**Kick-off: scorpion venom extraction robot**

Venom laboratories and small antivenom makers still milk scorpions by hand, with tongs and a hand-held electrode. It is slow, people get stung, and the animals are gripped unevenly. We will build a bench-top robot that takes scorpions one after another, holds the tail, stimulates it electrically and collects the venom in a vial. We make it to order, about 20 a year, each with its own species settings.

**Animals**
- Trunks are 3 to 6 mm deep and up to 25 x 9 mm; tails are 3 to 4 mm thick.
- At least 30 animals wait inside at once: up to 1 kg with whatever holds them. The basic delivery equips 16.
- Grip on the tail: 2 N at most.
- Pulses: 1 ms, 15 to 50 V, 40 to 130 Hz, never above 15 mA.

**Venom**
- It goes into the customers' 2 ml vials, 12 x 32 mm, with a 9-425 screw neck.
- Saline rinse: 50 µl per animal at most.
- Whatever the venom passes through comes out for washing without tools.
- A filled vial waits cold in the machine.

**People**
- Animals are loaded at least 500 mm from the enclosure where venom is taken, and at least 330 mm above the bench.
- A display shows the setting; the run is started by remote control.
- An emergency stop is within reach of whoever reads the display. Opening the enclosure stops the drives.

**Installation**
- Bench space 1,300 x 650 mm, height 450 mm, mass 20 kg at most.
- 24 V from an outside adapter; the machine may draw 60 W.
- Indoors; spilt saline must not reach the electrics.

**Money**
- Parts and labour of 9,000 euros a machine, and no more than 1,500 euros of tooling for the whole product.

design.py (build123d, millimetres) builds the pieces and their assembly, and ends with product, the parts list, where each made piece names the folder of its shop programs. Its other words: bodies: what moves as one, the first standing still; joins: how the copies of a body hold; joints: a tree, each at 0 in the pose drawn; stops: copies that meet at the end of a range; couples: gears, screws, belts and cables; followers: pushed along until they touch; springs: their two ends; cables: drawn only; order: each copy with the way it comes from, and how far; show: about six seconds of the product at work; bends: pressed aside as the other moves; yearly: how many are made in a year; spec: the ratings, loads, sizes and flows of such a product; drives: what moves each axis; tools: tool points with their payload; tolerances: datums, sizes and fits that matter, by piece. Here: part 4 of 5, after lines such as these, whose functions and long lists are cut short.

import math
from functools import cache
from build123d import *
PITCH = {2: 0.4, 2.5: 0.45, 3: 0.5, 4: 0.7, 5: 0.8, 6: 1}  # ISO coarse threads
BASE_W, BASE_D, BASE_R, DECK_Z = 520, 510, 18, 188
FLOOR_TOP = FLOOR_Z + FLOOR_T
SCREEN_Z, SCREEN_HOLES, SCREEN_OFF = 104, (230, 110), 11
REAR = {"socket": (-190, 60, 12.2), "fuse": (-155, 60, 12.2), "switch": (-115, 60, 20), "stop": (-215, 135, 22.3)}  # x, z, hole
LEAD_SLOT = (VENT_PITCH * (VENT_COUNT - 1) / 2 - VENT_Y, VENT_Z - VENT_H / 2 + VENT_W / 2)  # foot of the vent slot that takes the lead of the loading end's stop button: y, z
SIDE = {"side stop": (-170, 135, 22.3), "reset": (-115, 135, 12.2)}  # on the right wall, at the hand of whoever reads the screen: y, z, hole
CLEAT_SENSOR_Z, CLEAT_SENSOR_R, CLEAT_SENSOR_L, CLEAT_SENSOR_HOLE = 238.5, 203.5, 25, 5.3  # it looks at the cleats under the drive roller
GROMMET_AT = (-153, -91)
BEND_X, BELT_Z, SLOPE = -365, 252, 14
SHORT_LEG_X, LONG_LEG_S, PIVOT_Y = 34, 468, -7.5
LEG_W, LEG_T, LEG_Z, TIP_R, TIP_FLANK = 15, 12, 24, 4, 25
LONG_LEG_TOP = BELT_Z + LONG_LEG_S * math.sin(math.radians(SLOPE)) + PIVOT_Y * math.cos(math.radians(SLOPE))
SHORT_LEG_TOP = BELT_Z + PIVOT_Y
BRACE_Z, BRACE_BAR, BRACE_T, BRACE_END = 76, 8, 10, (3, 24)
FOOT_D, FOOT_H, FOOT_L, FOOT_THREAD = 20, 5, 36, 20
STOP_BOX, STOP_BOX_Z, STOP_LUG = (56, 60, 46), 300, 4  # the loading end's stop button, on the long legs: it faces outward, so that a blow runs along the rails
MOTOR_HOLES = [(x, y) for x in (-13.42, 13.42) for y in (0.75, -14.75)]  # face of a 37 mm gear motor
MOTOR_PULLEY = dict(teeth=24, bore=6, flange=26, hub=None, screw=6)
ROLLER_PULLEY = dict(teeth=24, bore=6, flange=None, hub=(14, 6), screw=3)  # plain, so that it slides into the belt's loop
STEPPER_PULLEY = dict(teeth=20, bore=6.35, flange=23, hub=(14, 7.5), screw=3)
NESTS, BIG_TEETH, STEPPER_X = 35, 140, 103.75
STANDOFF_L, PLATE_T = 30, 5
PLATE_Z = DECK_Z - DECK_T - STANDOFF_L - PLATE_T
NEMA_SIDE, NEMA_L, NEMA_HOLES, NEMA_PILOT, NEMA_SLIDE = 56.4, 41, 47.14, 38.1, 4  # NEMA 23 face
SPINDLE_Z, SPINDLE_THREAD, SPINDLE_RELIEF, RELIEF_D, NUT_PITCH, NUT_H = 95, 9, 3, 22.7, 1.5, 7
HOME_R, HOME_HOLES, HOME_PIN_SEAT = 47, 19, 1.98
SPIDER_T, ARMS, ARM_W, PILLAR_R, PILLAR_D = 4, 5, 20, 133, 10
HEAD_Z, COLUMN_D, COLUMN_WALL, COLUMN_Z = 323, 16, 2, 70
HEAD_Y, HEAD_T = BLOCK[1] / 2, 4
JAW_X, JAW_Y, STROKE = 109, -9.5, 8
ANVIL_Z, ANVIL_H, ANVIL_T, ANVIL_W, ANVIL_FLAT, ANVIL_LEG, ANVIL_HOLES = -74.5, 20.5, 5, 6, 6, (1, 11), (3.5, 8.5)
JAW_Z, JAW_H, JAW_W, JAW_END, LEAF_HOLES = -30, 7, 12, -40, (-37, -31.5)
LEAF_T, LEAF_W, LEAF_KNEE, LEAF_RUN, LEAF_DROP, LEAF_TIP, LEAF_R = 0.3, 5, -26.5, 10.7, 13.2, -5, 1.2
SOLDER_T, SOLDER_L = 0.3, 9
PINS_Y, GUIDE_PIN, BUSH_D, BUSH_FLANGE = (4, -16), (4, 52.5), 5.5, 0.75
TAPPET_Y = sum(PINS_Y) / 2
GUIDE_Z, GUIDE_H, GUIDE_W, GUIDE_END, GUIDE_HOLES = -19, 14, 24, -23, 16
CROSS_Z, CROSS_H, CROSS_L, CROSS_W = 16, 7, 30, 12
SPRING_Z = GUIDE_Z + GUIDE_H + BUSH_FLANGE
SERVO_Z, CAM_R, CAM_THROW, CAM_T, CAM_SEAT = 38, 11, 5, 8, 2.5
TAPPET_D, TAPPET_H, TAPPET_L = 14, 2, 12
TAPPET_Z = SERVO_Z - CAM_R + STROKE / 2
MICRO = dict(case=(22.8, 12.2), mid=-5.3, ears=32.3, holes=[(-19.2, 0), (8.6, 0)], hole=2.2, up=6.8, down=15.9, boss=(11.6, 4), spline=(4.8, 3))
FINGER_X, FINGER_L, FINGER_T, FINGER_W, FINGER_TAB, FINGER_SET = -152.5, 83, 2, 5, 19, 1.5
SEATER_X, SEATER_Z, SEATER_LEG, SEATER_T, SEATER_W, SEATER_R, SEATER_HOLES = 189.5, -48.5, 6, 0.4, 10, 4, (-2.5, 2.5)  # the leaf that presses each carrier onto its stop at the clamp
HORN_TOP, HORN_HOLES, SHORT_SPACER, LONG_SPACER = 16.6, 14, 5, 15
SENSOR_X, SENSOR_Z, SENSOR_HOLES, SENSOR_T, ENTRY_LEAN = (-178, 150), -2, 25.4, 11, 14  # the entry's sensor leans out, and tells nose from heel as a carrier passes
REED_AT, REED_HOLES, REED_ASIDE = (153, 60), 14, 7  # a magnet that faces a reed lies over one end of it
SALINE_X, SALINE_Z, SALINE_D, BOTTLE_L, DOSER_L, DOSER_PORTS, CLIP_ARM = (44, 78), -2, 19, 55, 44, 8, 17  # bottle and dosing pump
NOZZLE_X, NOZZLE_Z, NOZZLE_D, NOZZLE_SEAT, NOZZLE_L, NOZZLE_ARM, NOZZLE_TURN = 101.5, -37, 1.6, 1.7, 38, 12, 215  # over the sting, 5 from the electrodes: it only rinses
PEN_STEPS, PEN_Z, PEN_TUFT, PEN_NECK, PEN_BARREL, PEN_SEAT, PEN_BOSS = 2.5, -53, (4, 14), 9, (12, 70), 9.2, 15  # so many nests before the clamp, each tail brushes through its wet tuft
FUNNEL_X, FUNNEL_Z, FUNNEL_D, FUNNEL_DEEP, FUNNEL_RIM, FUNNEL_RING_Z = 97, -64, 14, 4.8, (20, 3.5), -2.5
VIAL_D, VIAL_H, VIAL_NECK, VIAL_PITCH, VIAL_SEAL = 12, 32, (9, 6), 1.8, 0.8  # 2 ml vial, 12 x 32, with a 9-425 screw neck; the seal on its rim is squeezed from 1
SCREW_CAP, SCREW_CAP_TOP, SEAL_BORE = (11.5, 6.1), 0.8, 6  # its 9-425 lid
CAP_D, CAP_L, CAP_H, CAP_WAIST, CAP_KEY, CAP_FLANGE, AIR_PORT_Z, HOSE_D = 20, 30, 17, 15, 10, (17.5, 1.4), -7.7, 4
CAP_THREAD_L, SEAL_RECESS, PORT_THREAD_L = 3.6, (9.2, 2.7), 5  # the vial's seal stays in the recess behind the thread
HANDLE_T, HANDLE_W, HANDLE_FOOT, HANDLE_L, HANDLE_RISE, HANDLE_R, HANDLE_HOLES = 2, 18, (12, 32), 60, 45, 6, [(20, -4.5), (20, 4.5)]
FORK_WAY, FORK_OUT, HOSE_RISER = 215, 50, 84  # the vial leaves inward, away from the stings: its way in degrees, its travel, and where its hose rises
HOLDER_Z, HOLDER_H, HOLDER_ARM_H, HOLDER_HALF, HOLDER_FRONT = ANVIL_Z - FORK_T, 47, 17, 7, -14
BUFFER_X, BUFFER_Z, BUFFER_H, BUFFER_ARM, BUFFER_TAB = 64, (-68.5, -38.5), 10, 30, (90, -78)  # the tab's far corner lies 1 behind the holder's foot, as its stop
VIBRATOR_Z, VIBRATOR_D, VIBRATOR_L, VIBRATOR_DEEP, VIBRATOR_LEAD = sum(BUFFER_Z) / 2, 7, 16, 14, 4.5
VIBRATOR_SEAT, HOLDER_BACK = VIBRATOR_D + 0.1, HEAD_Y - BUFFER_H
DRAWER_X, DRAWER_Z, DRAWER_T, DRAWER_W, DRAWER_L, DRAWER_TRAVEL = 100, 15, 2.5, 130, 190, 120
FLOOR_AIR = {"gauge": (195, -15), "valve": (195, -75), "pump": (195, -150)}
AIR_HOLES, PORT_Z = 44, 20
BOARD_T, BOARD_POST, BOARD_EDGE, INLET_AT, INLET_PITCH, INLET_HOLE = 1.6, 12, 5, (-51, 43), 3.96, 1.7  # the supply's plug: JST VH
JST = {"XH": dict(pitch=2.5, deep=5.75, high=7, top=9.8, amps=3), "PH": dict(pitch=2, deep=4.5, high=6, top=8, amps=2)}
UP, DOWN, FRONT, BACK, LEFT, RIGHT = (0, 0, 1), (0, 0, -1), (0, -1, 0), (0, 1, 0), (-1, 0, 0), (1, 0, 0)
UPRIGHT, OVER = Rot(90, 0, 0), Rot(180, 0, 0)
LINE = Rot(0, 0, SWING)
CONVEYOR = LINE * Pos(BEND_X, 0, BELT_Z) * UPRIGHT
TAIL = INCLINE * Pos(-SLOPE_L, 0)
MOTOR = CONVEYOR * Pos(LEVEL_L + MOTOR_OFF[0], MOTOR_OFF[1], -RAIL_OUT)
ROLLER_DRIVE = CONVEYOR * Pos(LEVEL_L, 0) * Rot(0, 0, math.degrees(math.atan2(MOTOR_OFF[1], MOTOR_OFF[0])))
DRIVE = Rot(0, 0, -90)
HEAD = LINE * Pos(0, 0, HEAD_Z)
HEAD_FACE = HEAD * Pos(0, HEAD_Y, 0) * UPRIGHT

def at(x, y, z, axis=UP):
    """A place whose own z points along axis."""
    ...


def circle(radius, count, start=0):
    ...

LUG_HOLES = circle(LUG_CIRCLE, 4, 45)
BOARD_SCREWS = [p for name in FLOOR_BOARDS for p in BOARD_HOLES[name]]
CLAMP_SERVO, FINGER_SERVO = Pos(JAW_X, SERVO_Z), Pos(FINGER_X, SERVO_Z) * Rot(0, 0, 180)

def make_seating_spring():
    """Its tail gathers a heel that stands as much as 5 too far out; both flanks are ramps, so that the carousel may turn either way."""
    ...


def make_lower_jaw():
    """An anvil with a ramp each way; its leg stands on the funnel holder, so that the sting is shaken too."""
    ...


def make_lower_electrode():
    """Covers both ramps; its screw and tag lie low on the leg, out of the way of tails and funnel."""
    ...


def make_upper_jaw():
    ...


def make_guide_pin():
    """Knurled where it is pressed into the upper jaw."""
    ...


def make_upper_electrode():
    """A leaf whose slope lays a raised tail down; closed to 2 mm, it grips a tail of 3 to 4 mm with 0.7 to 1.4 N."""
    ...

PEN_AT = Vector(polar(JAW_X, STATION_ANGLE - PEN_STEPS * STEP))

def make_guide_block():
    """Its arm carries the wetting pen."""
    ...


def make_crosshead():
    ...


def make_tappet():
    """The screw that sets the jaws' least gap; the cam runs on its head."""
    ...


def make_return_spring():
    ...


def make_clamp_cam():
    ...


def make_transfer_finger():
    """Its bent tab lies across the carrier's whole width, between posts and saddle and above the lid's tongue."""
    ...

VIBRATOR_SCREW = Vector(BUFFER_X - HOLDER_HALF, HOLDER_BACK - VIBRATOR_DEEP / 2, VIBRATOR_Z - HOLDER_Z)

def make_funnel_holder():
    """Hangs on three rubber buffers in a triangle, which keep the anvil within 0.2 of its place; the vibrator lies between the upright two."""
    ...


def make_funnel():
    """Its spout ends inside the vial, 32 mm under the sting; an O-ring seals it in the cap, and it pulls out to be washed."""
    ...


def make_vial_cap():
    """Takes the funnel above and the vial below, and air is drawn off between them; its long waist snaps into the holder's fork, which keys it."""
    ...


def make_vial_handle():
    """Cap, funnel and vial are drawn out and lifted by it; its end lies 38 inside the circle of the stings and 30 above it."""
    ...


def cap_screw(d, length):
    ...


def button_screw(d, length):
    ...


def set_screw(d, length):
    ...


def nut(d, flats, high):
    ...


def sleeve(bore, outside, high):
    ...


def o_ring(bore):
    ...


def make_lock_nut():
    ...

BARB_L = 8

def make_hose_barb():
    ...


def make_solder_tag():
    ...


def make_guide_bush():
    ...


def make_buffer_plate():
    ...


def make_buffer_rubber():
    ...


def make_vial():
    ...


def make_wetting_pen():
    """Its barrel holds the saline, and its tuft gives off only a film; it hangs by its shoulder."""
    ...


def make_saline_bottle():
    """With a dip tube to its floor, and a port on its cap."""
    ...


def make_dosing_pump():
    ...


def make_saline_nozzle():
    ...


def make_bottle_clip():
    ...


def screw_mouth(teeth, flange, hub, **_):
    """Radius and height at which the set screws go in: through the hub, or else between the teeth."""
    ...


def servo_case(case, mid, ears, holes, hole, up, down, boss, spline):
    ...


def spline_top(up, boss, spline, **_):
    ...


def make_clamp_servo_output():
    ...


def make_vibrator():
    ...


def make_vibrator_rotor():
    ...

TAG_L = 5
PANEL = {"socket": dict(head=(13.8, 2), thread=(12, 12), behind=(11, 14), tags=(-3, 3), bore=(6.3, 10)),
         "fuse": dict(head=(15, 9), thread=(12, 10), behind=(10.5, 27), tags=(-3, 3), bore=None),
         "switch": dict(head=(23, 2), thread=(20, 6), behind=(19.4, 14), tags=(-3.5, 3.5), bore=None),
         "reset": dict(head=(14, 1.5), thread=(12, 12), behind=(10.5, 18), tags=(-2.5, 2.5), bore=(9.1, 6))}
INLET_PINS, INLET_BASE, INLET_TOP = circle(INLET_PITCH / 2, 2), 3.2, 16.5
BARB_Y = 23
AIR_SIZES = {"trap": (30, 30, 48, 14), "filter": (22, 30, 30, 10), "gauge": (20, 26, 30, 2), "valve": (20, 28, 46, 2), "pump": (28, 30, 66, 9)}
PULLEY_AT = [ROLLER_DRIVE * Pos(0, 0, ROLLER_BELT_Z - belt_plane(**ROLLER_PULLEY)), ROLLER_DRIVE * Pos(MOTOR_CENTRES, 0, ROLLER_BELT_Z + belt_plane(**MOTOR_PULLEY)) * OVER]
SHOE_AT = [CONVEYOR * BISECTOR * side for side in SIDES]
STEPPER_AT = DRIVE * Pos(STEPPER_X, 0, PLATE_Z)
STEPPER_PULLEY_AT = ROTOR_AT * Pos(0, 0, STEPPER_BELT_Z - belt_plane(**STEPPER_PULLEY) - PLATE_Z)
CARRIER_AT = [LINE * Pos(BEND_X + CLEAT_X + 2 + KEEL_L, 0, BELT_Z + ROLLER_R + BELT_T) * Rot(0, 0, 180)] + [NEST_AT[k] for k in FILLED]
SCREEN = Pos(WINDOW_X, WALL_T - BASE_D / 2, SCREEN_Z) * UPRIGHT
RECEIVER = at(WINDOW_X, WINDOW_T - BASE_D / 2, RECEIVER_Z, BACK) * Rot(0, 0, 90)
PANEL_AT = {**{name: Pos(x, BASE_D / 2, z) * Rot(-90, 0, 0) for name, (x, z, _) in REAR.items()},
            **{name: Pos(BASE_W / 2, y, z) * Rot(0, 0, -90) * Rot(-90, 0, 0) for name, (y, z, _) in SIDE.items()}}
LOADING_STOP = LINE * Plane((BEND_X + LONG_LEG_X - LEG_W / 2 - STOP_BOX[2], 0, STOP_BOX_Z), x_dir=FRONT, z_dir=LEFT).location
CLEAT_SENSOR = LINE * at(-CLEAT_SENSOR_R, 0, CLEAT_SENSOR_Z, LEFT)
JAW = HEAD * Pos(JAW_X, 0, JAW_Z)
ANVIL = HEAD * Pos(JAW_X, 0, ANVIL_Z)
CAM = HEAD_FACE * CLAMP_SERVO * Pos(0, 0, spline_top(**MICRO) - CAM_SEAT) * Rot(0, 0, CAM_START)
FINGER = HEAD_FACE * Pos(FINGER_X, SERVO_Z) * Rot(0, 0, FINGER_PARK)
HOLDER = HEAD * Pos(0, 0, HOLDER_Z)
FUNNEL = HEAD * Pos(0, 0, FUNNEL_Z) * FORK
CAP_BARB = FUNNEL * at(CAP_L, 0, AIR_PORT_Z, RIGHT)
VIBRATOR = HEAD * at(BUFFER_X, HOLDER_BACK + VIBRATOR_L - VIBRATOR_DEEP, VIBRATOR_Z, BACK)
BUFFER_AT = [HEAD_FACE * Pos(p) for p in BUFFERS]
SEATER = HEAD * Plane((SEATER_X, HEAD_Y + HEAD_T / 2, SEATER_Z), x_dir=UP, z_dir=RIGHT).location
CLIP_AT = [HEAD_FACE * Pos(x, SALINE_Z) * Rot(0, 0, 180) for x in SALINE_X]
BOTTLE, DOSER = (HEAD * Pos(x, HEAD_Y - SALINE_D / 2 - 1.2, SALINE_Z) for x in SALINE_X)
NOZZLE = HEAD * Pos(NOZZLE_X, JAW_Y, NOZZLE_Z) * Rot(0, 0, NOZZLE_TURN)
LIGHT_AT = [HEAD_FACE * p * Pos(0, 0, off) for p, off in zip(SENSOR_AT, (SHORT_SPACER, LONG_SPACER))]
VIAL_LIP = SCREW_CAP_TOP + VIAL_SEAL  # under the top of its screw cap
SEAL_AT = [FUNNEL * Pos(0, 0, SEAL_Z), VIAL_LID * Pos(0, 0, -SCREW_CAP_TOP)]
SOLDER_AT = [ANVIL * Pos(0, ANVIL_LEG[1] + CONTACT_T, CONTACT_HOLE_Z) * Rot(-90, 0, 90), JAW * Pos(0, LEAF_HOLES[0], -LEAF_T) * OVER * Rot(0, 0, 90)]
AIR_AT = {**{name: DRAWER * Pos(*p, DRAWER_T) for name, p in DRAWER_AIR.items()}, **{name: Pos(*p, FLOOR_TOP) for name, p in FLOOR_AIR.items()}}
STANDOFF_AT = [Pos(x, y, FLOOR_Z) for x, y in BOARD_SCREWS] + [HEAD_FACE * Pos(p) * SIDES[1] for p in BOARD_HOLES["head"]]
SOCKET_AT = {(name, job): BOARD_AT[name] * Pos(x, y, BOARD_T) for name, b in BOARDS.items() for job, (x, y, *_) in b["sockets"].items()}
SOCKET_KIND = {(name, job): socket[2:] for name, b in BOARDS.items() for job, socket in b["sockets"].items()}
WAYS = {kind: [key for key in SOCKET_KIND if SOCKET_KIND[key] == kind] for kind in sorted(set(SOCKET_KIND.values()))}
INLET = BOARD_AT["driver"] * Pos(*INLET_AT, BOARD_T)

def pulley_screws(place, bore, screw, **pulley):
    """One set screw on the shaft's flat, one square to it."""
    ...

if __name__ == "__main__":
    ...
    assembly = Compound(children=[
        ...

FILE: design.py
        FINGER * Pos(0, 0, HORN_TOP + SHORT_SPACER) * make_transfer_finger(),  # Transfer finger-1
        *[FINGER * Pos(*p, HORN_TOP + SHORT_SPACER + FINGER_T) * cap_screw(3, 10) for p in circle(HORN_HOLES / 2, 2, 90)],  # Horn screw
        # ---- A3: tail clamp
        ANVIL * make_lower_jaw(),  # Lower jaw-1
        *[HOLDER * at(JAW_X, y, 0, DOWN) * cap_screw(2.5, 12) for y in ANVIL_HOLES],  # Lower jaw screw
        ANVIL * make_lower_electrode(),  # Lower electrode-1
        *[p * make_solder_tag() for p in SOLDER_AT],  # Solder tag
        SOLDER_AT[0] * Pos(0, 0, SOLDER_T) * cap_screw(2, 6),  # Lower electrode screw-1
        HEAD * Pos(JAW_X, 0, GUIDE_Z) * make_guide_block(),  # Guide block-1
        *[HEAD * at(JAW_X, y, z, way) * make_guide_bush() for z, way in ((GUIDE_Z + GUIDE_H, UP), (GUIDE_Z, DOWN)) for y in PINS_Y],  # Guide bush
        JAW * make_upper_jaw(),  # Upper jaw-1
        JAW * make_upper_electrode(),  # Upper electrode-1
        *[JAW * at(0, y, -LEAF_T - under, DOWN) * cap_screw(2, 6) for y, under in zip(LEAF_HOLES, (SOLDER_T, 0))],  # Upper electrode screw
        *[JAW * Pos(0, y) * make_guide_pin() for y in PINS_Y],  # Guide pin
        *[HEAD * Pos(JAW_X, y, SPRING_Z) * make_return_spring() for y in PINS_Y],  # Return spring
        HEAD * Pos(JAW_X, 0, CROSS_Z) * make_crosshead(),  # Crosshead-1
        *[HEAD * at(JAW_X + CROSS_W / 2, y, CROSS_Z + CROSS_H / 2, RIGHT) * set_screw(3, 4) for y in PINS_Y],  # Crosshead screw
        HEAD * Pos(JAW_X, TAPPET_Y, TAPPET_Z) * make_tappet(),  # Tappet-1
        HEAD * Pos(JAW_X, TAPPET_Y, CROSS_Z + CROSS_H) * nut(4, 7, 2),  # Tappet nut-1
        HEAD_FACE * CLAMP_SERVO * servo_case(**MICRO),  # Clamp servo-1
        HEAD_FACE * CLAMP_SERVO * make_clamp_servo_output(),  # Clamp servo output-1
        *[HEAD_FACE * CLAMP_SERVO * Pos(*p, 2.5) * cap_screw(2, 6) for p in MICRO["holes"]],  # Clamp servo screw
        CAM * make_clamp_cam(),  # Clamp cam-1
        CAM * Pos(0, 0, CAM_T) * cap_screw(2, 8),  # Cam screw-1
        *[p * make_bottle_clip() for p in CLIP_AT],  # Bottle clip
        *[p * Pos(CLIP_ARM, 0, 2.4) * button_screw(4, 8) for p in CLIP_AT],  # Bottle clip screw
        BOTTLE * make_saline_bottle(),  # Saline bottle-1
        DOSER * make_dosing_pump(),  # Dosing pump-1
        NOZZLE * make_saline_nozzle(),  # Saline nozzle-1
        HEAD * Pos(PEN_AT.X, PEN_AT.Y, PEN_Z) * make_wetting_pen(),  # Wetting pen-1
        SEATER * make_seating_spring(),  # Seating spring-1
        *[SEATER * Pos(x, 0, SEATER_T) * cap_screw(2, 6) for x in SEATER_HOLES],  # Seating spring screw
        # ---- A4: funnel, vial and vibrator
        *[p * end * make_buffer_plate() for p in BUFFER_AT for end in (Pos(0, 0, 0), Pos(0, 0, BUFFER_H) * OVER)],  # Buffer plate
        *[p * make_buffer_rubber() for p in BUFFER_AT],  # Buffer rubber
        *[p * Pos(0, 0, -HEAD_T) * OVER * make_lock_nut() for p in BUFFER_AT],  # Buffer nut
        HOLDER * make_funnel_holder(),  # Funnel holder-1
        FUNNEL * make_funnel(),  # Funnel-1
        FUNNEL * Pos(0, 0, FUNNEL_RING_Z) * o_ring(11.5),  # Funnel ring-1
        FUNNEL * make_vial_cap(),  # Vial cap-1
        CAP_BARB * make_hose_barb(),  # Hose barb-1
        FUNNEL * Rot(0, 0, -90) * make_vial_handle(),  # Vial handle-1
        *[FUNNEL * Pos(*p, HANDLE_T) * button_screw(3, 8) for p in HANDLE_HOLES],  # Handle screw
        *[p * Pos(0, 0, -1) * sleeve(SEAL_BORE, VIAL_NECK[0], 1) for p in SEAL_AT],  # Vial seal
        *[p * Pos(0, 0, -VIAL_SEAL - VIAL_H) * make_vial() for p in SEAL_AT],  # Venom vial
        HOLDER * at(BUFFER_X - VIBRATOR_D / 2 - 4, VIBRATOR_SCREW.Y, VIBRATOR_SCREW.Z, LEFT) * set_screw(3, 4),  # Vibrator screw-1
        VIBRATOR * make_vibrator(),  # Vibrator-1
        VIBRATOR * make_vibrator_rotor(),  # Vibrator rotor-1
    ])


# ================================================================ bill of materials: name, count, what it is
def made(count, material, finish, **more):
    return count, dict(material=material, finish=finish, **more)


def standard(count, name, finish="zinc steel"):
    return count, dict(bought=name, finish=finish)


def unit(count, name, material, finish, grams, *threads, **more):
    return count, dict(bought=name, material=material, finish=finish, grams=grams, **({"threads": list(threads)} if threads else {}), **more)


def connector(half, series, ways):
    use = "Motor" if (series, ways) == SOCKET_KIND["driver", "belt"] else "Switch"
    return f"{half} {ways}-way" if series == "XH" else f"{use} {half.lower()} {ways}-way"


def thread(male, d, start, end, pitch=None):
    return {"male": male, "d": d, "pitch": pitch or PITCH[d], "from": list(start), "to": list(end)}


def axial(male, d, start, end, pitch=None):
    return thread(male, d, (0, 0, start), (0, 0, end), pitch)


def pulley_threads(bore, **pulley):
    mouth, height = screw_mouth(**pulley)
    return [thread(False, 3, (x * bore / 2, y * bore / 2, height), (x * mouth, y * mouth, height)) for x, y in ((1, 0), (0, 1))]


SHEET, BAR, STAINLESS, ACETAL = "aluminium 5052-H32", "aluminium 6061-T6", "stainless steel 303", "acetal (POM)"
PALE, GREY, DARK, BRIGHT, BLACK = "#b9b7b1 paint", "#8e8e91 paint", "#464644 paint", "stainless steel", "blackened steel"
GEAR_MOTOR = "gear motor 37 mm, 24 V, 100 rpm, 0.35 N m, encoder"
STEPPER = "NEMA 23 stepper motor 56 x 41, 1.8 deg, 2 A, 0.55 N m, D shaft 6.35"
MICRO_SERVO, FINGER_DRIVE = "hobby servo micro 13 g, metal gears, 0.18 N m", "hobby servo standard 55 g, metal gears, 1 N m, with disc horn"
SHAKER = "eccentric-mass vibration motor 7 x 16, 5 V, 0.4 W, 9000 rpm, 1 N"
STOP, RESET = "emergency stop button for a 22 mm hole, mushroom 30, twist release, 2 NC 3 A", "momentary push button for a 12 mm hole, 1 NO, 2 A 36 V"
BOXED_STOP = "emergency stop button in a closed box 56 x 60 x 46 with two side lugs, mushroom 30, twist release, 2 NC 3 A, IP65"
ROCKER, JACK, FUSE = "snap-in on-off rocker switch for a 20 mm hole, 6 A 250 V", "M12 panel socket for a 5.5 x 2.5 DC barrel plug, 24 V 5 A", "panel fuse holder M12 with fuse 5 x 20, 4 A slow"
BUFFER, REED = "rubber buffer mount 10 x 10 M4, two studs 10 mm", "flange reed switch 23 x 14 x 6, 1 NO, 100 V 0.5 A"
TIE, CLEAT_EYE = "cable tie 2.5 x 100, nylon, 80 N", "diffuse light sensor M5 x 0.5, 25 long, range 10 mm, 5 to 24 V, NPN output, with two nuts"
CARRIERS = len(CARRIER_AT)

# The set screws in metal, and the screws of belt motor, cam, horn and bracket, go in with medium thread lock.
PARTS = {
    "Base wall": made(1, SHEET, PALE), "Deck": made(1, SHEET, PALE), "Floor tab": made(8, SHEET, PALE), "Floor plate": made(1, SHEET, "aluminium"),
    "Window": made(1, "PC", "#050505 plastic"),
    "Tab nut": standard(8, "CLINCH M4"), "Lug nut": standard(4, "CLINCH M5"), "Wall magnet": standard(2, "MAGNET 6x3", "nickel"),
    "Grommet": unit(1, "push-in rubber grommet, hole 12, bore 8, panel 3", "rubber", "black rubber", 1, flexible=True),
    "Screen pillar": unit(4, "tapped weld pillar M3 x 11 with a 13 mm foot, AlMg3", SHEET, "aluminium", 1, axial(False, 3, SCREEN_OFF, 3)),
    "Screen": unit(1, "LED-lit 9 inch display module, serial input, 5 V 3 W", "glass", "black plastic", 330), "Screen screw": standard(4, "ISO4762 M3x6"),
    "Remote receiver": unit(1, "infrared receiver module 38 kHz, 5 V", "ABS", "black plastic", 1),
    "Supply socket": unit(1, JACK, "PA6", "black plastic", 2.6, axial(True, 12, 0, -12, 1)), "Supply socket nut": unit(1, JACK, "brass", "nickel", 2.1, axial(False, 12, 0, 4.3, 1)),
    "Fuse holder": unit(1, FUSE, "PA6", "black plastic", 6, axial(True, 12, 0, -10, 1)), "Fuse holder nut": unit(1, FUSE, "PA6", "black plastic", 0.4, axial(False, 12, 0, 3, 1)),
    "Power switch": unit(1, ROCKER, "PA6", "black plastic", 4.1), "Power rocker": unit(1, ROCKER, "PC", "black plastic", 1.6),
    "Stop button": unit(2, STOP, "PA6", "black plastic", 14, axial(True, 22, -0.5, -13, 1.5)), "Stop button head": unit(2, STOP, "PA6", "red plastic", 9),
    "Stop button nut": unit(2, STOP, "PA6", "grey plastic", 4, axial(False, 22, 0, 6, 1.5)), "Stop button contacts": unit(2, STOP, "PA6", "grey plastic", 28),
    "Reset button": unit(1, RESET, "stainless steel 304", BRIGHT, 5, axial(True, 12, 0, -12, 0.75)), "Reset button plunger": unit(1, RESET, "stainless steel 304", BRIGHT, 0.8),
    "Reset button nut": unit(1, RESET, "brass", "nickel", 1.1, axial(False, 12, 0, 3, 0.75)),
    "Floor screw": standard(8, "ISO7380 M4x10"),
    "Rubber foot": unit(4, "rubber foot 15 x 8, screw hole M3, 5 kg", "rubber", "black rubber", 1.6), "Rubber foot screw": standard(4, "ISO7380 M3x6"),
    "Board standoff": standard(len(STANDOFF_AT), "STANDOFF M3x12"), "Board screw": standard(len(STANDOFF_AT), "ISO4762 M3x6"),
    "Driver board": made(1, "FR4", "green plastic"), "Controller board": made(1, "FR4", "green plastic"), "Pulse board": made(1, "FR4", "green plastic"), "Head board": made(1, "FR4", "green plastic"),
    "Supply header": unit(1, "JST VH header B2P-VH, 10 A", "PA6", "white plastic", 0.6), "Supply plug": unit(1, "JST VH keyed plug VHR-2N, 10 A, for wires of 0.33 to 1.25 mm2", "PA6", "white plastic", 0.8),
    **{connector("Socket", s, n): unit(len(keys), f"JST {s} header B{n}B-{'XH-A' if s == 'XH' else 'PH-K'}, {JST[s]['amps']} A", "PA6", "white plastic", 0.06 * JST[s]["pitch"] * n) for (s, n), keys in WAYS.items()},
    **{connector("Plug", s, n): unit(len(keys), f"JST {s} keyed plug {'XHP' if s == 'XH' else 'PHR'}-{n}, {JST[s]['amps']} A", "PA6", "white plastic", 0.05 * JST[s]["pitch"] * n) for (s, n), keys in WAYS.items()},
    "Liquid trap": unit(1, "liquid trap 20 ml, barbs for 4 mm hose", "PC", "clear", 24), "Air filter": unit(1, "in-line PTFE membrane air filter 0.2 um, barbs for 4 mm hose", "PP", "white plastic", 12),
    "Suction sensor": unit(1, "in-line vacuum sensor 0 to -100 kPa, 5 V, barbs for 4 mm hose", "PA6", "black plastic", 16),
    "Air valve": unit(1, "miniature solenoid valve 2/2, closed at rest, 24 V 2 W, barbs for 4 mm hose", "PA6", "black plastic", 45),
    "Suction pump": unit(1, "miniature diaphragm pump 24 V 4 W, 1.5 l/min, barbs for 4 mm hose", "PA6", "grey plastic", 75), "Air part screw": standard(10, "ISO4762 M3x5"),
    "Drawer runner": made(2, ACETAL, "white plastic"), "Runner screw": standard(4, "ISO4762 M3x14"),
    "Drawer stop nut": standard(1, "CLINCH M4"), "Drawer stop screw": standard(1, "ISO7380 M4x10"),
    "Drawer": made(1, SHEET, PALE), "Latch magnet": standard(2, "MAGNET 6x3", "nickel"),
    "Drawer knob": unit(1, "ball knob DIN 319 C16, M4, black", "bakelite", "black plastic", 2.8, axial(False, 4, 0, 7.2)), "Knob screw": standard(1, "ISO7380 M4x8"),
    "Foam pad": made(1, "foam", "#303030 plastic"), "Foam jacket": made(1, "foam", "#303030 plastic"), "Cold block": made(1, BAR, "aluminium"),
    "Venom vial": unit(2, "borosilicate vial 2 ml, 12 x 32, screw neck 9-425", "glass", "clear", 2.5, axial(True, VIAL_NECK[0], VIAL_H, VIAL_H - 5, VIAL_PITCH)),
    "Vial lid": unit(1, "closed screw cap 9-425", "PP", "blue plastic", 0.3, axial(False, VIAL_NECK[0], -VIAL_LIP, -SCREW_CAP[1], VIAL_PITCH)),
    "Vial seal": unit(2, "flat silicone sealing ring 9 x 6 x 1, for 9-425 caps", "silicone", "white plastic", 0.04),
    "Vial cap": made(1, ACETAL, "white plastic", threads=[axial(False, VIAL_NECK[0], -CAP_H, CAP_THREAD_L - CAP_H, VIAL_PITCH)]),
    "Vial handle": made(1, SHEET, "aluminium"), "Handle screw": standard(2, "ISO7380 M3x8", BRIGHT),
    "Hose barb": unit(1, "miniature barb fitting M3 with gasket, for 4 x 2.5 hose", STAINLESS, BRIGHT, 0.7, axial(True, 3, 0, -4)),

    "Ring band": made(1, SHEET, GREY), "Ring rim": made(1, SHEET, GREY), "Ring lug": made(4, SHEET, GREY), "Lug screw": standard(4, "ISO10642 M5x16"),
    "Gap strip": made(1, "PC", "#1c1a18 plastic"), "Cover post": made(3, BAR, "aluminium"), "Post screw": standard(3, "ISO4762 M4x14"), "Post magnet": standard(3, "MAGNET 6x3", "nickel"),
    "Entry guide": made(1, ACETAL, "#9a9a98 plastic"), "Entry guide screw": standard(2, "ISO10642 M3x14"), "Entry magnet": standard(2, "MAGNET 6x3", "nickel"),
    "Cleat sensor": unit(1, CLEAT_EYE, STAINLESS, BRIGHT, 3, axial(True, 5, 0, -CLEAT_SENSOR_L, 0.5)), "Cleat sensor nut": unit(2, CLEAT_EYE, STAINLESS, BRIGHT, 0.4, axial(False, 5, 0, 2.5, 0.5)),
    "Entry jamb": made(2, ACETAL, "#9a9a98 plastic"), "Jamb screw": standard(2, "ISO4762 M3x25"),
    "Drip tray": made(1, "HDPE", "white plastic"), "Tray screw": standard(2, "ISO4762 M3x4", BRIGHT),
    "Cover band": made(1, SHEET, GREY), "Cover lid": made(1, SHEET, GREY), "Cover seat": made(3, "stainless steel 430", BRIGHT), "Cover magnet": standard(1, "MAGNET 6x3", "nickel"),
    "Near rail": made(1, BAR, DARK), "Far rail": made(1, BAR, DARK), "Level bed": made(1, ACETAL, "black plastic"), "Slope bed": made(1, ACETAL, "black plastic"),
    "Belt shoe": made(2, ACETAL, "#464644 plastic"), "Shoe screw": standard(4, "ISO4762 M2.5x8", BLACK), "Rail spacer": made(2, BAR, "aluminium"),
    "Drive roller": made(1, STAINLESS, BRIGHT), "Bend roller": made(1, STAINLESS, BRIGHT), "Tail roller": made(1, BAR, "aluminium"), "Tail axle": made(1, STAINLESS, BRIGHT),
    "Roller bearing inner ring": standard(6, "BEARING 686", "steel"), "Roller bearing outer ring": standard(6, "BEARING 686", "steel"),
    "Bearing cap": made(1, STAINLESS, BRIGHT), "Axle bush": made(2, STAINLESS, BRIGHT), "Tension screw": standard(2, "ISO10642 M2x25", BLACK), "Axle lock screw": standard(2, "ISO4026 M3x10", BLACK),
    "Cleated belt": unit(1, "endless polyurethane conveyor belt on two plies of cross-rigid fabric, 40 wide, 1343 long inside, 30 cleats of 70 Shore A", "TPU", "#8f7a55 plastic", 100, flexible=True),
    "Short leg": made(2, BAR, DARK, threads=[thread(False, 6, (0, LEG_Z - SHORT_LEG_TOP, 0), (0, LEG_Z + FOOT_THREAD - SHORT_LEG_TOP, 0))]),
    "Long leg": made(2, BAR, DARK, threads=[thread(False, 6, (0, LEG_Z - LONG_LEG_TOP, 0), (0, LEG_Z + FOOT_THREAD - LONG_LEG_TOP, 0))]),
    "Leg bracket": made(4, BAR, DARK), "Bracket screw": standard(8, "ISO7380 M3x30", BLACK), "Leg screw": standard(4, "ISO7380 M3x20", BLACK),
    "Leg brace": made(2, BAR, "aluminium"), "Brace screw": standard(4, "ISO7380 M4x20", BLACK),
    "Leg foot": made(4, STAINLESS, BRIGHT, threads=[axial(True, 6, FOOT_L, FOOT_H + 5)]), "Foot nut": standard(4, "ISO4035 M6", BLACK),
    "Loading stop": unit(1, BOXED_STOP, "PA6", "#e0b000 plastic", 90), "Loading stop head": unit(1, BOXED_STOP, "PA6", "red plastic", 9), "Loading stop screw": standard(2, "ISO7380 M4x10", BLACK),
    "Motor bracket": made(1, BAR, DARK), "Rail tie screw": standard(2, "ISO7380 M4x10", BLACK), "Motor bracket screw": standard(3, "ISO4762 M4x10"),
    "Belt guard": made(1, "PETG", "#464644 plastic"), "Guard screw": standard(2, "ISO7380 M3x10", BLACK),
    "Motor lead tie": unit(1, TIE, "PA6", "white plastic", 0.3, flexible=True), "Head lead tie": unit(1, TIE, "PA6", "white plastic", 0.3, flexible=True),
    "Belt motor": unit(1, GEAR_MOTOR, "steel", "zinc steel", 170, *[thread(False, 3, (x, y, 0), (x, y, -3)) for x, y in MOTOR_HOLES]),
    "Belt motor shaft": unit(1, GEAR_MOTOR, "steel", "steel", 7), "Belt motor screw": standard(4, "ISO4762 M3x6"),
    "Roller pulley": unit(1, "timing pulley HTD 3M without flanges, 24 teeth, 9 mm belt, bore 6", BAR, "black paint", 11, *pulley_threads(**ROLLER_PULLEY)),
    "Motor pulley": unit(1, "timing pulley HTD 3M without hub, 24 teeth, 9 mm belt, bore 6", BAR, "black paint", 12, *pulley_threads(**MOTOR_PULLEY)),
    "Roller pulley screw": standard(2, "ISO4026 M3x3", BLACK), "Motor pulley screw": standard(2, "ISO4026 M3x6", BLACK),
    "Roller drive belt": unit(1, "timing belt HTD 3M, 3 mm pitch, 9 wide, endless, 192 long, 64 teeth", "rubber", "black rubber", 3.8, flexible=True),
    "Drive plate": made(1, SHEET, "aluminium"),
    "Deck standoff": unit(4, "brass hexagon pillar M5 x 30, tapped 12 deep at both ends", "brass", "brass", 11, axial(False, 5, 0, 12), axial(False, 5, STANDOFF_L, STANDOFF_L - 12)),
    "Drive plate screw": standard(4, "ISO4762 M5x14"), "Deck screw": standard(4, "ISO7380 M5x12"),
    "Spindle housing": made(1, BAR, "aluminium"), "Housing screw": standard(4, "ISO4762 M4x12"),
    "Spindle bearing inner ring": standard(2, "BEARING 6005", "steel"), "Spindle bearing outer ring": standard(2, "BEARING 6005", "steel"),
    "Wave washer": unit(1, "wave spring washer for bearing 6204, 46.6 x 39.2 x 0.6, 90 N", "spring steel", "steel", 2.3, flexible=True),
    "Spindle": made(1, STAINLESS, BRIGHT, threads=[axial(True, 25, 0, SPINDLE_THREAD, NUT_PITCH)]), "Bearing spacer": made(1, BAR, "aluminium"),
    "Spindle nut": unit(1, "bearing lock nut KM 5, M25 x 1.5, with thread lock", "steel", "steel", 28, axial(False, 25, 0, NUT_H, NUT_PITCH)),
    "Carousel pulley": made(1, BAR, "aluminium"), "Carousel pulley screw": standard(1, "ISO4026 M4x8", BLACK), "Home pin": standard(1, "ISO2338 2x16", "steel"),
    "Home sensor": unit(1, "slotted optical home switch, slot 3.4, 5 V, with lead", "PC", "black plastic", 2), "Home sensor screw": standard(2, "ISO4762 M3x6"),
    "Stepper motor": unit(1, STEPPER, "steel", "black paint", 444), "Stepper shaft": unit(1, STEPPER, STAINLESS, "steel", 5.9),
    "Stepper screw": standard(4, "ISO4762 M4x16"), "Stepper washer": standard(4, "ISO7089 M4"), "Stepper nut": standard(4, "ISO10511 M4"),
    "Stepper pulley": unit(1, "timing pulley HTD 3M, 20 teeth, 9 mm belt, bore 6.35", BAR, "aluminium", 10.6, *pulley_threads(**STEPPER_PULLEY)), "Stepper pulley screw": standard(2, "ISO4026 M3x3", BLACK),
    "Carousel belt": unit(1, "timing belt HTD 3M, 3 mm pitch, 9 wide, endless, 480 long, 160 teeth", "rubber", "black rubber", 9.5, flexible=True),
    "Deck collar": made(1, ACETAL, "black plastic"), "Collar screw": standard(3, "ISO4762 M3x6"),
    "V-ring seal": unit(1, "V-ring seal VA-28, NBR", "rubber NBR", "black rubber", 1.8),
    "Carousel hub": made(1, BAR, "aluminium"), "Hub screw": standard(1, "ISO4026 M4x6", BLACK), "Hub dowel": standard(1, "ISO2338 3x8", "steel"),
    "Spider": made(1, SHEET, "aluminium"), "Spider screw": standard(4, "ISO4762 M4x8"), "Pillar": made(ARMS, BAR, "aluminium"), "Pillar screw": standard(ARMS, "ISO4762 M4x12"),
    "Nest ring": made(1, "phenolic laminate", "#3a1c14 plastic"), "Nest ring screw": standard(ARMS, "ISO10642 M4x16"), "Nest magnet": standard(2 * NESTS, "MAGNET 6x3", "nickel"),
    "Carrier": made(CARRIERS, "resin", "#f0eee6 plastic"), "Keeper": made(2 * CARRIERS, "stainless steel 430", BRIGHT),
    "Carrier lid": made(CARRIERS, "resin", "#f0eee6 plastic"), "Lid pin": standard(CARRIERS, "ISO2338 2x8", BRIGHT),
    "Body pad": made(CARRIERS, "foam", "#e8e4d8 plastic"), "Tail pad": made(CARRIERS, "foam", "#e8e4d8 plastic"),
    "Column foot": made(1, BAR, "aluminium"), "Column foot screw": standard(4, "ISO4762 M3x12"), "Column": made(1, "stainless steel 304", BRIGHT), "Column screw": standard(3, "ISO4026 M4x8", BLACK),
    "Head block": made(1, BAR, "aluminium"), "Head plate": made(1, SHEET, "aluminium"), "Head plate screw": standard(6, "ISO4762 M3x10"), "Head dowel": standard(2, "ISO2338 3x10", "steel"),
    "Carrier sensor": unit(2, "reflective light barrier 31 x 20 x 11, 5 to 24 V, NPN output", "PBT-GF30", "black plastic", 20), "Entry sensor screw": standard(2, "ISO4762 M3x20"), "Carrier sensor screw": standard(2, "ISO4762 M3x30"),
    "Short spacer": unit(4, "spacer sleeve 3.2 x 6 x 5, aluminium", BAR, "aluminium", 0.3), "Long spacer": unit(2, "spacer sleeve 3.2 x 6 x 15, aluminium", BAR, "aluminium", 0.8),
    "Cover reed switch": unit(1, REED, "PA6", "black plastic", 2), "Cover reed screw": standard(2, "ISO4762 M3x8", BRIGHT),
    "Finger servo": unit(1, FINGER_DRIVE, "PA6-GF30", "black plastic", 53.8),
    "Finger servo horn": unit(1, FINGER_DRIVE, BAR, "aluminium", 3.5, *[thread(False, 3, (x, y, HORN_TOP), (x, y, HORN_TOP - 2.5)) for x, y in circle(HORN_HOLES / 2, 4)]),
    "Finger servo screw": standard(4, "ISO7380 M3x8"), "Transfer finger": made(1, SHEET, "aluminium"), "Horn screw": standard(2, "ISO4762 M3x10"),
    "Lower jaw": made(1, ACETAL, "white plastic"), "Lower jaw screw": standard(2, "ISO4762 M2.5x12", BRIGHT),
    "Lower electrode": made(1, "stainless steel 316", BRIGHT), "Lower electrode screw": standard(1, "ISO4762 M2x6", BRIGHT),
    "Guide block": made(1, BAR, "aluminium"), "Guide bush": unit(4, "flanged plain bush 4 x 5.5 x 6, flange 9.5, plastic", "PA6", "dark grey plastic", 0.15),
    "Upper jaw": made(1, ACETAL, "white plastic"), "Upper electrode": made(1, "stainless spring steel 301", BRIGHT, flexible=True), "Upper electrode screw": standard(2, "ISO4762 M2x6", BRIGHT),
    "Solder tag": unit(2, "solder tag M2, straight", "brass", "tin", 0.05), "Guide pin": made(2, STAINLESS, BRIGHT), "Return spring": made(2, "stainless steel 304", BRIGHT),
    "Crosshead": made(1, BAR, "aluminium", threads=[thread(False, 4, (0, TAPPET_Y, CROSS_H), (0, TAPPET_Y, 0))]), "Crosshead screw": standard(2, "ISO4026 M3x4", BLACK),
    "Tappet": made(1, STAINLESS, BRIGHT, threads=[axial(True, 4, -TAPPET_H - TAPPET_L, -TAPPET_H - 2)]), "Tappet nut": standard(1, "ISO4035 M4"),
    "Clamp servo": unit(1, MICRO_SERVO, "PA6-GF30", "black plastic", 12.7), "Clamp servo output": unit(1, MICRO_SERVO, "brass", "brass", 0.7, axial(False, 2, spline_top(**MICRO), spline_top(**MICRO) - 4)),
    "Clamp servo screw": standard(2, "ISO4762 M2x6"), "Clamp cam": made(1, ACETAL, "white plastic"), "Cam screw": standard(1, "ISO4762 M2x8"),
    "Bottle clip": unit(2, "nylon P-clip 19 mm, 10 wide, M4, black", "PA6", "black plastic", 1.3, flexible=True), "Bottle clip screw": standard(2, "ISO7380 M4x8"),
    "Saline bottle": unit(1, "bottle 10 ml, 19 x 55, with vented cap and dip tube", "PP", "clear", 6),
    "Dosing pump": unit(1, "solenoid dosing pump 19 x 44, 10 ul a stroke, self-priming, shut at rest, 24 V 2.5 W", "PPS-GF40", "black plastic", 45),
    "Saline nozzle": unit(1, "stainless dispensing tube 1.6 x 0.5, 50 long, bent 90 deg", "stainless steel 316", BRIGHT, 0.7),
    "Wetting pen": unit(1, "refillable water brush pen, short barrel 12 x 70, 5 ml, nylon tuft 4 x 14", "PP", "clear", 8),
    "Seating spring": made(1, "stainless spring steel 301", BRIGHT, flexible=True), "Seating spring screw": standard(2, "ISO4762 M2x6", BRIGHT),
    "Buffer plate": unit(6, BUFFER, "steel", "zinc steel", 1.5, axial(True, 4, 0, -10)), "Buffer rubber": unit(3, BUFFER, "rubber", "black rubber", 0.7, flexible=True), "Buffer nut": standard(3, "ISO10511 M4"),
    "Funnel holder": made(1, ACETAL, "black plastic"), "Funnel": made(1, "PTFE", "white plastic"), "Funnel ring": standard(1, "ORING 11.5x1.5", "black rubber"), "Vibrator screw": standard(1, "ISO4026 M3x4", BRIGHT),
    "Vibrator": unit(1, SHAKER, "steel", "steel", 2.8), "Vibrator rotor": unit(1, SHAKER, "brass", "brass", 0.65),
}


def each(*names):
    return [f"{name}-{k + 1}" for name in names for k in range(PARTS[name][0])]


def some(name, *numbers):
    return [f"{name}-{k}" for k in numbers]


def joined(how, name, *others):
    """Joins the copies of a piece, in equal shares, to the other copies."""
    own = each(name)
    return [[copy, others[k * len(others) // len(own)], how] for k, copy in enumerate(own)]


def point(place, *at_):
    return [round(v, 3) for v in (place * Pos(*at_)).position]


def way(place, *along):
    return [round(v, 5) for v in (place * Pos(*along)).position - place.position]


# ================================================================ cables, hoses and pipes
def lead(d, finish, *corners, body="frame", riding=0):
    """Runs through the corners, rounded; so many of them, from the first, ride on that body."""
    corners = [Vector(c) for c in corners]
    legs = [b - a for a, b in zip(corners, corners[1:])]
    through = [(corners[0], legs[0])]
    for k, (corner, a, b) in enumerate(zip(corners[1:], legs, legs[1:])):
        half = math.radians(a.get_angle(b)) / 2
        back = min(5 * d * math.tan(half), a.length * (0.49 if k else 0.95), b.length * (0.49 if k < len(legs) - 2 else 0.95))
        a, b = a.normalized(), b.normalized()
        through += [(corner - a * back, a), (corner + (b - a).normalized() * back * math.tan(half / 2), a + b), (corner + b * back, b)]
    through.append((corners[-1], legs[-1]))
    return {"d": d, "finish": finish, "through": [[body if (k + 2) // 3 < riding else "frame", [round(v, 2) for v in p], [round(v, 4) for v in t.normalized()]] for k, (p, t) in enumerate(through)]}


def plug_top(board_name, job, ways_aside):
    series = JST[SOCKET_KIND[board_name, job][0]]
    return SOCKET_AT[board_name, job] * Pos(ways_aside * series["pitch"], 0, series["top"])


def plug(board_name, job, height, ways_aside=0):
    """Comes down into a plug from that height."""
    x, y, z = point(plug_top(board_name, job, ways_aside), 0, 0, 0)
    return [(x, y, height), (x, y, z)]


def inlet(pole, height):
    x, y, z = point(INLET, *INLET_PINS[pole], INLET_TOP)
    return [(x, y, height), (x, y, z)]


def on_head(*corners):
    return [point(HEAD, *c) for c in corners]


def head_plug(job, y, ways_aside=0):
    """Comes forward into a plug of the head board from that far behind the column."""
    x, face, z = point(HEAD.inverse() * plug_top("head", job, ways_aside), 0, 0, 0)
    return on_head((x, y, z), (x, face, z))


LANES = {"drives": (-2.5, 0), "sensors": (3, 1.5), "pulses": (0.3, 3.5), "air": (1.9, -2.4)}  # side by side in the column's bore


def trunk(job, behind, over, height):
    """From a plug of the head board over the plate and down the column, out at that height."""
    out, face = head_plug(job, behind)
    return [face, out, (*out[:2], HEAD_Z + over), *on_head((*LANES[job], over), (*LANES[job], height - HEAD_Z))]


def tag(name, which, out=0):
    return point(PANEL_AT[name], PANEL[name]["tags"][which], 0, -PANEL[name]["behind"][1] - TAG_L - out)


def barb(name, side, out=0):
    return point(AIR_AT[name], 0, side * (BARB_Y + out), PORT_Z)


def air_lead(name, height):
    return [point(AIR_AT[name], 0, 0, AIR_SIZES[name][2]), point(AIR_AT[name], 0, 0, height - FLOOR_TOP)]


def motor_lead(side, height):
    x, y = GROMMET_AT[0] + 1.6 * side, GROMMET_AT[1] - 0.5
    start = point(MOTOR, 3 * side, 4, 64.3)
    return [start, point(MOTOR, 3 * side, 4, 76), (x, y, start[2]), (x, y, height)]


def solder_eye(which, out=0):
    return point(SOLDER_AT[which], SOLDER_L - 1.1 + out, 0, SOLDER_T + 0.6)


def stop_lead(name, *corners):
    start = point(PANEL_AT[name], 5, 14, -47)
    return lead(4, SHEATH, start, *[(x, y, start[2]) for x, y in corners], *plug("driver", name, start[2]))


SHEATH, RED, BLUE = "black rubber", "red plastic", "blue plastic"
HOSE_Z, CLEAT_WAY = DRAWER_Z + DRAWER_T + PORT_Z, (GROMMET_AT[0], GROMMET_AT[1] + 2)
# Supply: an outside 24 V 120 W adapter feeds the rear socket, a 4 A fuse, the power switch and the driver board's VH plug (wires 0.75 mm2).
# 24 V, always on, 0.3 A: driver board, through the flat link to the controller's 5 V 1 A converter (processor, screen, sensors).
# 24 V, switched, 3 A: through the stop relay and then a MOSFET, which ramps the rail up in 5 ms. Each has its own contact in all three stop buttons, in series, and the
#   cover's reed switch opens both; the reset button picks the relay up. The controller reads this rail: it drops its sequence when the rail falls,
#   and homes again only on a start from the remote control. The rail feeds the stepper (DRV8825 module, 1.4 A a phase), the belt motor (DRV8871, which limits its 1 A of stall to 0.6 A, 0.35 N m; when the encoder stands, the belt backs off and stops),
#   suction pump, valve and dosing pump (MOSFETs, 0.2, 0.1 and 0.1 A), the pulse board (0.1 A), and a 5 V 2 A converter for both servos (own potentiometers) and the vibrator (MOSFET).
# Pulses, isolated and balanced in charge: 1 ms of 10 to 60 V, 30 to 150 Hz, by one lead to each electrode. The set voltage reaches a tail of 5 kOhm or more; a lower load is held to 13 mA,
#   and the controller reads open, good or shunted. No axis has a brake.
# Inputs of the controller: entry and carrier light barriers, cleat sensor, home sensor, belt encoder, suction sensor, infrared receiver.
# The head's leads end on its own board. Three cables run down the column: drives with the cover's switch, sensors, and pulses; their plugs' shells go on after threading.
# Leads are cut 150 mm longer than drawn, so that the floor plate can be lowered and unplugged; hoses go on over their barbs
CABLES = [
    lead(2, RED, tag("socket", 1), tag("socket", 1, 26), tag("fuse", 0, 13), tag("fuse", 0)),
    lead(2, RED, tag("fuse", 1), tag("fuse", 1, 13), tag("switch", 0, 26), tag("switch", 0)),
    lead(2, RED, tag("switch", 1), tag("switch", 1, 44), *inlet(0, REAR["switch"][1])),
    lead(2, SHEATH, tag("socket", 0), tag("socket", 0, 30), *inlet(1, REAR["socket"][1])),
    stop_lead("stop", (REAR["stop"][0] + 5, 130), (-171, 120)), stop_lead("side stop", (60, SIDE["side stop"][0] - 5), (60, 100)),
    # from the loading end, over the leg braces, in a bow and in by a vent slot; its sheath is polyurethane, and its plug's shell goes on after threading
    lead(3, SHEATH, point(LOADING_STOP, 0, -STOP_BOX[1] / 2, -STOP_BOX[2] / 2), point(LOADING_STOP, 0, BRACE_Z + BRACE_BAR / 2 + 1.7 - STOP_BOX_Z, -STOP_BOX[2] / 2),
         point(LINE, BEND_X + SHORT_LEG_X + 18, 0, BRACE_Z + BRACE_BAR / 2 + 1.7), (-293, -66, 60), (-BASE_W / 2 - 15, *LEAD_SLOT), (-BASE_W / 2 + 20, *LEAD_SLOT), *plug("driver", "loading stop", LEAD_SLOT[1])),
    *[lead(1.5, BLUE, tag("reset", k), tag("reset", k, 185), (52, 110 + 5 * k, SIDE["reset"][1]), *plug("driver", "reset", SIDE["reset"][1], k - 0.5)) for k in (0, 1)],
    lead(1, "grey plastic", *plug("driver", "link", 45)[::-1], *plug("controller", "link", 45)),
    lead(3, SHEATH, *plug("driver", "pulse", 70)[::-1], (-215, 120, 70), (-215, -40, 70), *plug("pulse", "supply", 70)),
    lead(3, SHEATH, *plug("controller", "pulse", 58)[::-1], (-195, -60, 58), (-195, -100, 58), *plug("pulse", "link", 58)),
    lead(4, SHEATH, point(STEPPER_AT, 0, -NEMA_SIDE / 2, 8 - NEMA_L), point(STEPPER_AT, 0, -70, 8 - NEMA_L), *plug("driver", "stepper", PLATE_Z + 8 - NEMA_L)),
    lead(3, RED, *motor_lead(-1, 100), *plug("driver", "belt", 100)),
    lead(3, SHEATH, *motor_lead(1, 90), *plug("controller", "encoder", 90)),
    lead(2, SHEATH, point(CLEAT_SENSOR, 0, 0, -CLEAT_SENSOR_L), point(CLEAT_SENSOR, 0, 0, -CLEAT_SENSOR_L - 13), (*CLEAT_WAY, CLEAT_SENSOR_Z), (*CLEAT_WAY, 82), *plug("controller", "cleat", 82)),
    lead(2, SHEATH, point(DRIVE, -HOME_R - 3.9, -3.15, PLATE_Z + 8), point(DRIVE, -HOME_R - 3.9, -40, PLATE_Z + 8), (-90, 40, PLATE_Z + 8), *plug("controller", "home", PLATE_Z + 8)),
    lead(3, SHEATH, point(SCREEN, -80, -40, -SCREEN_OFF - BOARD_T - 7), point(SCREEN, -80, -40, -60), *plug("controller", "screen", SCREEN_Z - 40)),
    lead(2, SHEATH, point(RECEIVER, 0, 0, 6), point(RECEIVER, 0, 0, 40), (-40, -150, 78), *plug("controller", "remote", 78)),
    lead(2.4, SHEATH, *air_lead("gauge", 96), (60, 45, 96), (-40, 45, 96), *plug("controller", "gauge", 96)),
    lead(2.4, SHEATH, *air_lead("valve", 100), (60, 52, 100), *plug("driver", "valve", 100)),
    lead(2.4, SHEATH, *air_lead("pump", 104), (60, 58, 104), *plug("driver", "pump", 104)),
    # through the column
    lead(5.5, SHEATH, *trunk("drives", 70, 58, 36), (-30, 50, 36), (-30, 50, 78), *plug("driver", "head", 78)),
    lead(3.5, SHEATH, *trunk("sensors", 64, 50, 49), *plug("controller", "head", 49)),
    lead(3, BLUE, *trunk("pulses", 58, 36, 52), *plug("pulse", "head", 52)),
    # on the head
    lead(2.4, SHEATH, point(LIGHT_AT[1], -10, 17, SENSOR_T / 2), *on_head((SENSOR_X[1] - 10, -8.5, 59), (70, -8.5, 59), (60, 54, SENSOR_Z)), *head_plug("carrier", 54)),
    lead(2.4, SHEATH, *on_head((JAW_X + 6.1, 24, SERVO_Z), (JAW_X + 20, 24, SERVO_Z), (JAW_X + 20, 58, SERVO_Z), (60, 58, 4)), *head_plug("clamp", 58)),
    lead(2.4, SHEATH, *on_head((FINGER_X - 10.1, 35, SERVO_Z), (FINGER_X - 21, 35, SERVO_Z), (FINGER_X - 21, 56, SERVO_Z)), *head_plug("finger", 56)),
    lead(2.4, SHEATH, point(LIGHT_AT[0], -10, 17, SENSOR_T / 2), point(LIGHT_AT[0], -10, 58, SENSOR_T / 2), *on_head((-178, 50, 56), (-178, 50, 0)), *head_plug("entry", 50)),
    lead(2.4, SHEATH, *on_head((REED_AT[0] - 10.5, 7.5, REED_AT[1] + 5), (80, 7.5, REED_AT[1] + 5), (70, 62, REED_AT[1] + 5), (50, 62, -6)), *head_plug("cover", 62)),
    lead(2.4, SHEATH, *on_head(*[(x, y, VIBRATOR_Z) for x, y in ((BUFFER_X, HOLDER_BACK - VIBRATOR_DEEP), (BUFFER_X, -23), (46, -23), (46, 56))]), *head_plug("vibrator", 56)),
    lead(2.4, SHEATH, point(DOSER, 0, -SALINE_D / 2, -16), *on_head((SALINE_X[1], -20, SALINE_Z - 16), (48, -20, -42), (48, 50, -42)), *head_plug("saline", 50)),
    lead(1.2, BLUE, solder_eye(0), solder_eye(0, 12), *on_head((64, 44, HOLDER_Z - 3), (40, 44, -22)), *head_plug("electrodes", 44, -2)),
    lead(1.2, RED, solder_eye(1), solder_eye(1, 10), *on_head((JAW_X, -55, 54), (76, 46, 54), (40, 46, -16)), *head_plug("electrodes", 46, 2), body="jaw", riding=1),
    # saline: the pen damps the tail for the electrodes; only after the pulses, three strokes rinse the drop off the shaken sting into the funnel; 35 animals give 1.2 ml
    lead(2.4, "clear", point(BOTTLE, 0, 0, BOTTLE_L / 2 + 5), point(BOTTLE, 0, 0, 45), point(DOSER, -DOSER_PORTS / 2, 0, 45), point(DOSER, -DOSER_PORTS / 2, 0, DOSER_L / 2 + 6)),
    lead(2.4, "clear", point(DOSER, DOSER_PORTS / 2, 0, DOSER_L / 2 + 6), point(DOSER, DOSER_PORTS / 2, 0, 45), point(NOZZLE, 30, 0, SALINE_Z + 45 - NOZZLE_Z), point(NOZZLE, 30, 0, NOZZLE_L), point(NOZZLE, NOZZLE_ARM, 0, NOZZLE_L)),
    # air: short pulses of suction draw the drop through the spout; the hoses to the drawer lie in bows that follow it
    lead(HOSE_D, "clear", barb("trap", 1), barb("trap", 1, 17), (DRAWER_X, barb("trap", 1, 17)[1], HOSE_Z), (DRAWER_X, 90, HOSE_Z), (DRAWER_X, 90, 130), (75, 15, 130), (75, 15, 45),
         *on_head((*LANES["air"], 45 - HEAD_Z), (*LANES["air"], 56)), point(FUNNEL, HOSE_RISER, 0, 56 - FUNNEL_Z), point(CAP_BARB, 0, 0, HOSE_RISER - CAP_L), point(CAP_BARB, 0, 0, BARB_L), body="drawer", riding=4),
    lead(HOSE_D, "clear", barb("trap", -1), barb("filter", 1), body="drawer", riding=2),
    lead(HOSE_D, "clear", barb("filter", -1), barb("filter", -1, 32), (*barb("filter", -1, 32)[:2], 135), (*barb("gauge", 1, 37)[:2], 135), barb("gauge", 1, 37), barb("gauge", 1), body="drawer", riding=2),
    *[lead(HOSE_D, "clear", barb(a, -1), barb(b, 1)) for a, b in zip(FLOOR_AIR, list(FLOOR_AIR)[1:])],
]


# ================================================================ order of assembly
def put(names, come=UP, travel=40, **more):
    return {"put": each(names) if isinstance(names, str) else names, "from": list(come), "travel": travel, **more}


def from_below(names, inward):
    """Up into the open base, and across to its wall."""
    return {"put": each(names) if isinstance(names, str) else names, "path": [[45 * v for v in inward], [0, 0, -DECK_Z]]}


def group(name, *steps):
    return {"group": name, "steps": list(steps)}


def bearing(name, k, come, travel):
    return put([f"{name} inner ring-{k}", f"{name} outer ring-{k}"], come, travel)


def radial(name, places, travel):
    """Screws that each come along their own axis."""
    return [put([copy], way(p, *UP), travel) for copy, p in zip(each(name), places)]


def on_boards(half, *boards):
    """The sockets or the plugs of those boards."""
    return [f"{connector(half, *kind)}-{k + 1}" for kind, keys in WAYS.items() for k, (name, _) in enumerate(keys) if name in boards]


NEAR, FAR, INWARD, OUTWARD = (way(LINE, *w) for w in (FRONT, BACK, RIGHT, LEFT))
FLOOR_POSTS, HEAD_POSTS = range(1, len(BOARD_SCREWS) + 1), range(len(BOARD_SCREWS) + 1, len(STANDOFF_AT) + 1)
ORDER = [  # the three belts are endless: they are slipped over their pulleys and then tensioned
    put("Base wall"), *[group(f"tab {k}", put(some("Floor tab", k)), put(some("Tab nut", k))) for k in range(1, 9)], put([f"@tab {k}" for k in range(1, 9)], DOWN), put("Screen pillar", BACK),
    group("deck", put("Deck"), put("Lug nut", DOWN)), put(["@deck"]), put("Grommet"), put("Wall magnet", BACK),
    *[from_below(name, BACK) for name in ("Window", "Remote receiver", "Screen", "Screen screw")],
    put("Supply socket", BACK), from_below("Supply socket nut", FRONT), put("Fuse holder", BACK, 50), from_below("Fuse holder nut", FRONT),
    put(each("Power switch", "Power rocker"), BACK), put(each("Reset button", "Reset button plunger"), RIGHT), from_below("Reset button nut", LEFT),
    *[step for k, outward, inward in ((1, BACK, FRONT), (2, RIGHT, LEFT)) for step in (
        put([f"Stop button-{k}", f"Stop button head-{k}"], outward), from_below(some("Stop button nut", k), inward), from_below(some("Stop button contacts", k), inward))],
    group("spindle", put("Spindle"), bearing("Spindle bearing", 1, DOWN, 60), put("Bearing spacer", DOWN, 50), bearing("Spindle bearing", 2, DOWN, 30), put("Spindle nut", DOWN)),
    group("pulley", put("Carousel pulley"), put("Home pin")),
    group("column", put("Column foot"), put("Column"), put(some("Column screw", 1), OUTWARD)),
    group("carousel drive", put("Spindle housing"), put(["@spindle"], UP, 70), put("Wave washer", UP, 90), put("Drive plate", UP, 90), put("Housing screw", DOWN, 70),
          put("Home sensor"), put("Home sensor screw"), put(["@pulley"], UP, 70), put("Carousel pulley screw", INWARD, 70),
          put(each("Stepper motor", "Stepper shaft"), DOWN), put("Stepper screw", DOWN, 60), put("Stepper washer"), put("Stepper nut"),
          put("Stepper pulley"), *radial("Stepper pulley screw", pulley_screws(STEPPER_PULLEY_AT, **STEPPER_PULLEY), 12), {"put": each("Carousel belt"), "in_place": "wound"},
          put("Deck standoff"), put("Drive plate screw", DOWN), put(["@column"], DOWN, 280), put("Column foot screw", DOWN)),
    put(["@carousel drive"], DOWN, 350), put("Deck screw"),
    put("Deck collar", UP, 160), put("Collar screw"), put("V-ring seal", UP, 160), put("Tray screw"),
    group("ring", put("Ring band"), put("Ring rim"), *radial("Ring lug", [at(0, 0, 0, (x, y, 0)) for x, y in LUG_HOLES], 30), put("Cover post"), put("Post screw", DOWN, 80), put("Post magnet"),
          group("cleat sensor", put("Cleat sensor"), put(some("Cleat sensor nut", 1), OUTWARD)), put(["@cleat sensor"], INWARD), put(some("Cleat sensor nut", 2), OUTWARD)),
    put(["@ring"], UP, 170), put("Lug screw", UP, 80),
    group("belt motor", put("Motor bracket"), put(each("Belt motor", "Belt motor shaft"), NEAR), put("Belt motor screw", FAR), put("Motor pulley", FAR),
          *radial("Motor pulley screw", pulley_screws(PULLEY_AT[1], **MOTOR_PULLEY), 12)),
    {"put": ["@belt motor"], "path": [way(LINE, 16, 0, 0), [0, 0, 220]]}, put("Motor bracket screw", DOWN), {"put": each("Motor lead tie"), "in_place": "tied"},
    group("drive roller", put("Drive roller"), bearing("Roller bearing", 1, NEAR, 20), bearing("Roller bearing", 2, FAR, 45)),
    group("bend roller", put("Bend roller"), bearing("Roller bearing", 3, NEAR, 20), bearing("Roller bearing", 4, FAR, 20)),
    group("tail roller", put("Tail roller"), put("Tail axle", NEAR, 60), bearing("Roller bearing", 5, NEAR, 20), bearing("Roller bearing", 6, FAR, 20), put(some("Axle bush", 1), NEAR), put(some("Axle bush", 2), FAR)),
    group("conveyor", put("Far rail"), put(["@drive roller"], NEAR, 50), put(["@bend roller"], NEAR), put(["@tail roller"], NEAR), put(each("Level bed", "Slope bed", "Rail spacer"), NEAR),
          {"put": each("Cleated belt"), "in_place": "wound"}, group("near rail", put("Near rail"), put("Bearing cap", NEAR)), put(["@near rail"], NEAR),
          put("Belt shoe", way(SHOE_AT[0], *BACK)), put("Shoe screw", way(SHOE_AT[0], *BACK)),
          put("Tension screw", way(CONVEYOR * TAIL, *LEFT), 25), put("Axle lock screw", way(CONVEYOR * TAIL, *FRONT), 20),
          *[step for k, side in ((1, NEAR), (2, FAR)) for step in (
              put([f"Short leg-{k}", f"Long leg-{k}"], side), put(some("Leg bracket", k, k + 2), side), put(some("Leg screw", k, k + 2), side),
              put(some("Bracket screw", 2 * k - 1, 2 * k, 2 * k + 3, 2 * k + 4), side))],
          put("Leg brace", OUTWARD), put(some("Brace screw", 1, 3), NEAR), put(some("Brace screw", 2, 4), FAR),
          put(each("Loading stop", "Loading stop head"), OUTWARD), put("Loading stop screw", OUTWARD),
          *[group(f"foot {k}", put(some("Leg foot", k)), put(some("Foot nut", k))) for k in (1, 2, 3, 4)], put([f"@foot {k}" for k in (1, 2, 3, 4)], DOWN)),
    {"put": ["@conveyor"], "path": [way(LINE, 0, -28, 0), way(LINE, -80, 0, 0)]}, put("Rail tie screw", FAR),
    {"put": each("Roller drive belt"), "in_place": "wound"},  # laid over the motor's pulley; the plain one is then pushed through its loop
    put("Roller pulley", FAR, 25), *radial("Roller pulley screw", pulley_screws(PULLEY_AT[0], **ROLLER_PULLEY), 8),
    put("Belt guard", way(ROLLER_DRIVE, *LEFT), 80), put("Guard screw", FAR, 12),
    group("spider", put("Carousel hub"), put("Hub dowel"), put("Spider"), put("Spider screw"), put("Pillar"), put("Pillar screw", DOWN)),
    put(["@spider"], UP, 200), put("Hub screw", INWARD, 20),
    group("nest ring", put("Nest ring"), put("Nest magnet")), put(["@nest ring"], UP, 150), put("Nest ring screw"),
    group("entry guide", put("Entry guide"), *[put([copy], DOWN) for copy in each("Entry magnet")]), put(["@entry guide"]), put("Entry guide screw"),
    *[group(f"carrier {k}", put(some("Carrier", k)), put(some("Keeper", 2 * k - 1, 2 * k), DOWN),
            group(f"lid {k}", put(some("Carrier lid", k)), put([f"Body pad-{k}", f"Tail pad-{k}"], DOWN)), put([f"@lid {k}"]), put(some("Lid pin", k), way(p, *BACK), 20)) for k, p in enumerate(CARRIER_AT, 1)],
    put([f"@carrier {k}" for k in range(1, CARRIERS + 1)]),
    group("upper jaw", put("Upper jaw"), put("Guide pin", UP, 20), put("Upper electrode", DOWN), put(some("Solder tag", 2), DOWN), put("Upper electrode screw", DOWN)),
    group("crosshead", put("Tappet"), put("Tappet nut", DOWN), put("Crosshead", DOWN)),
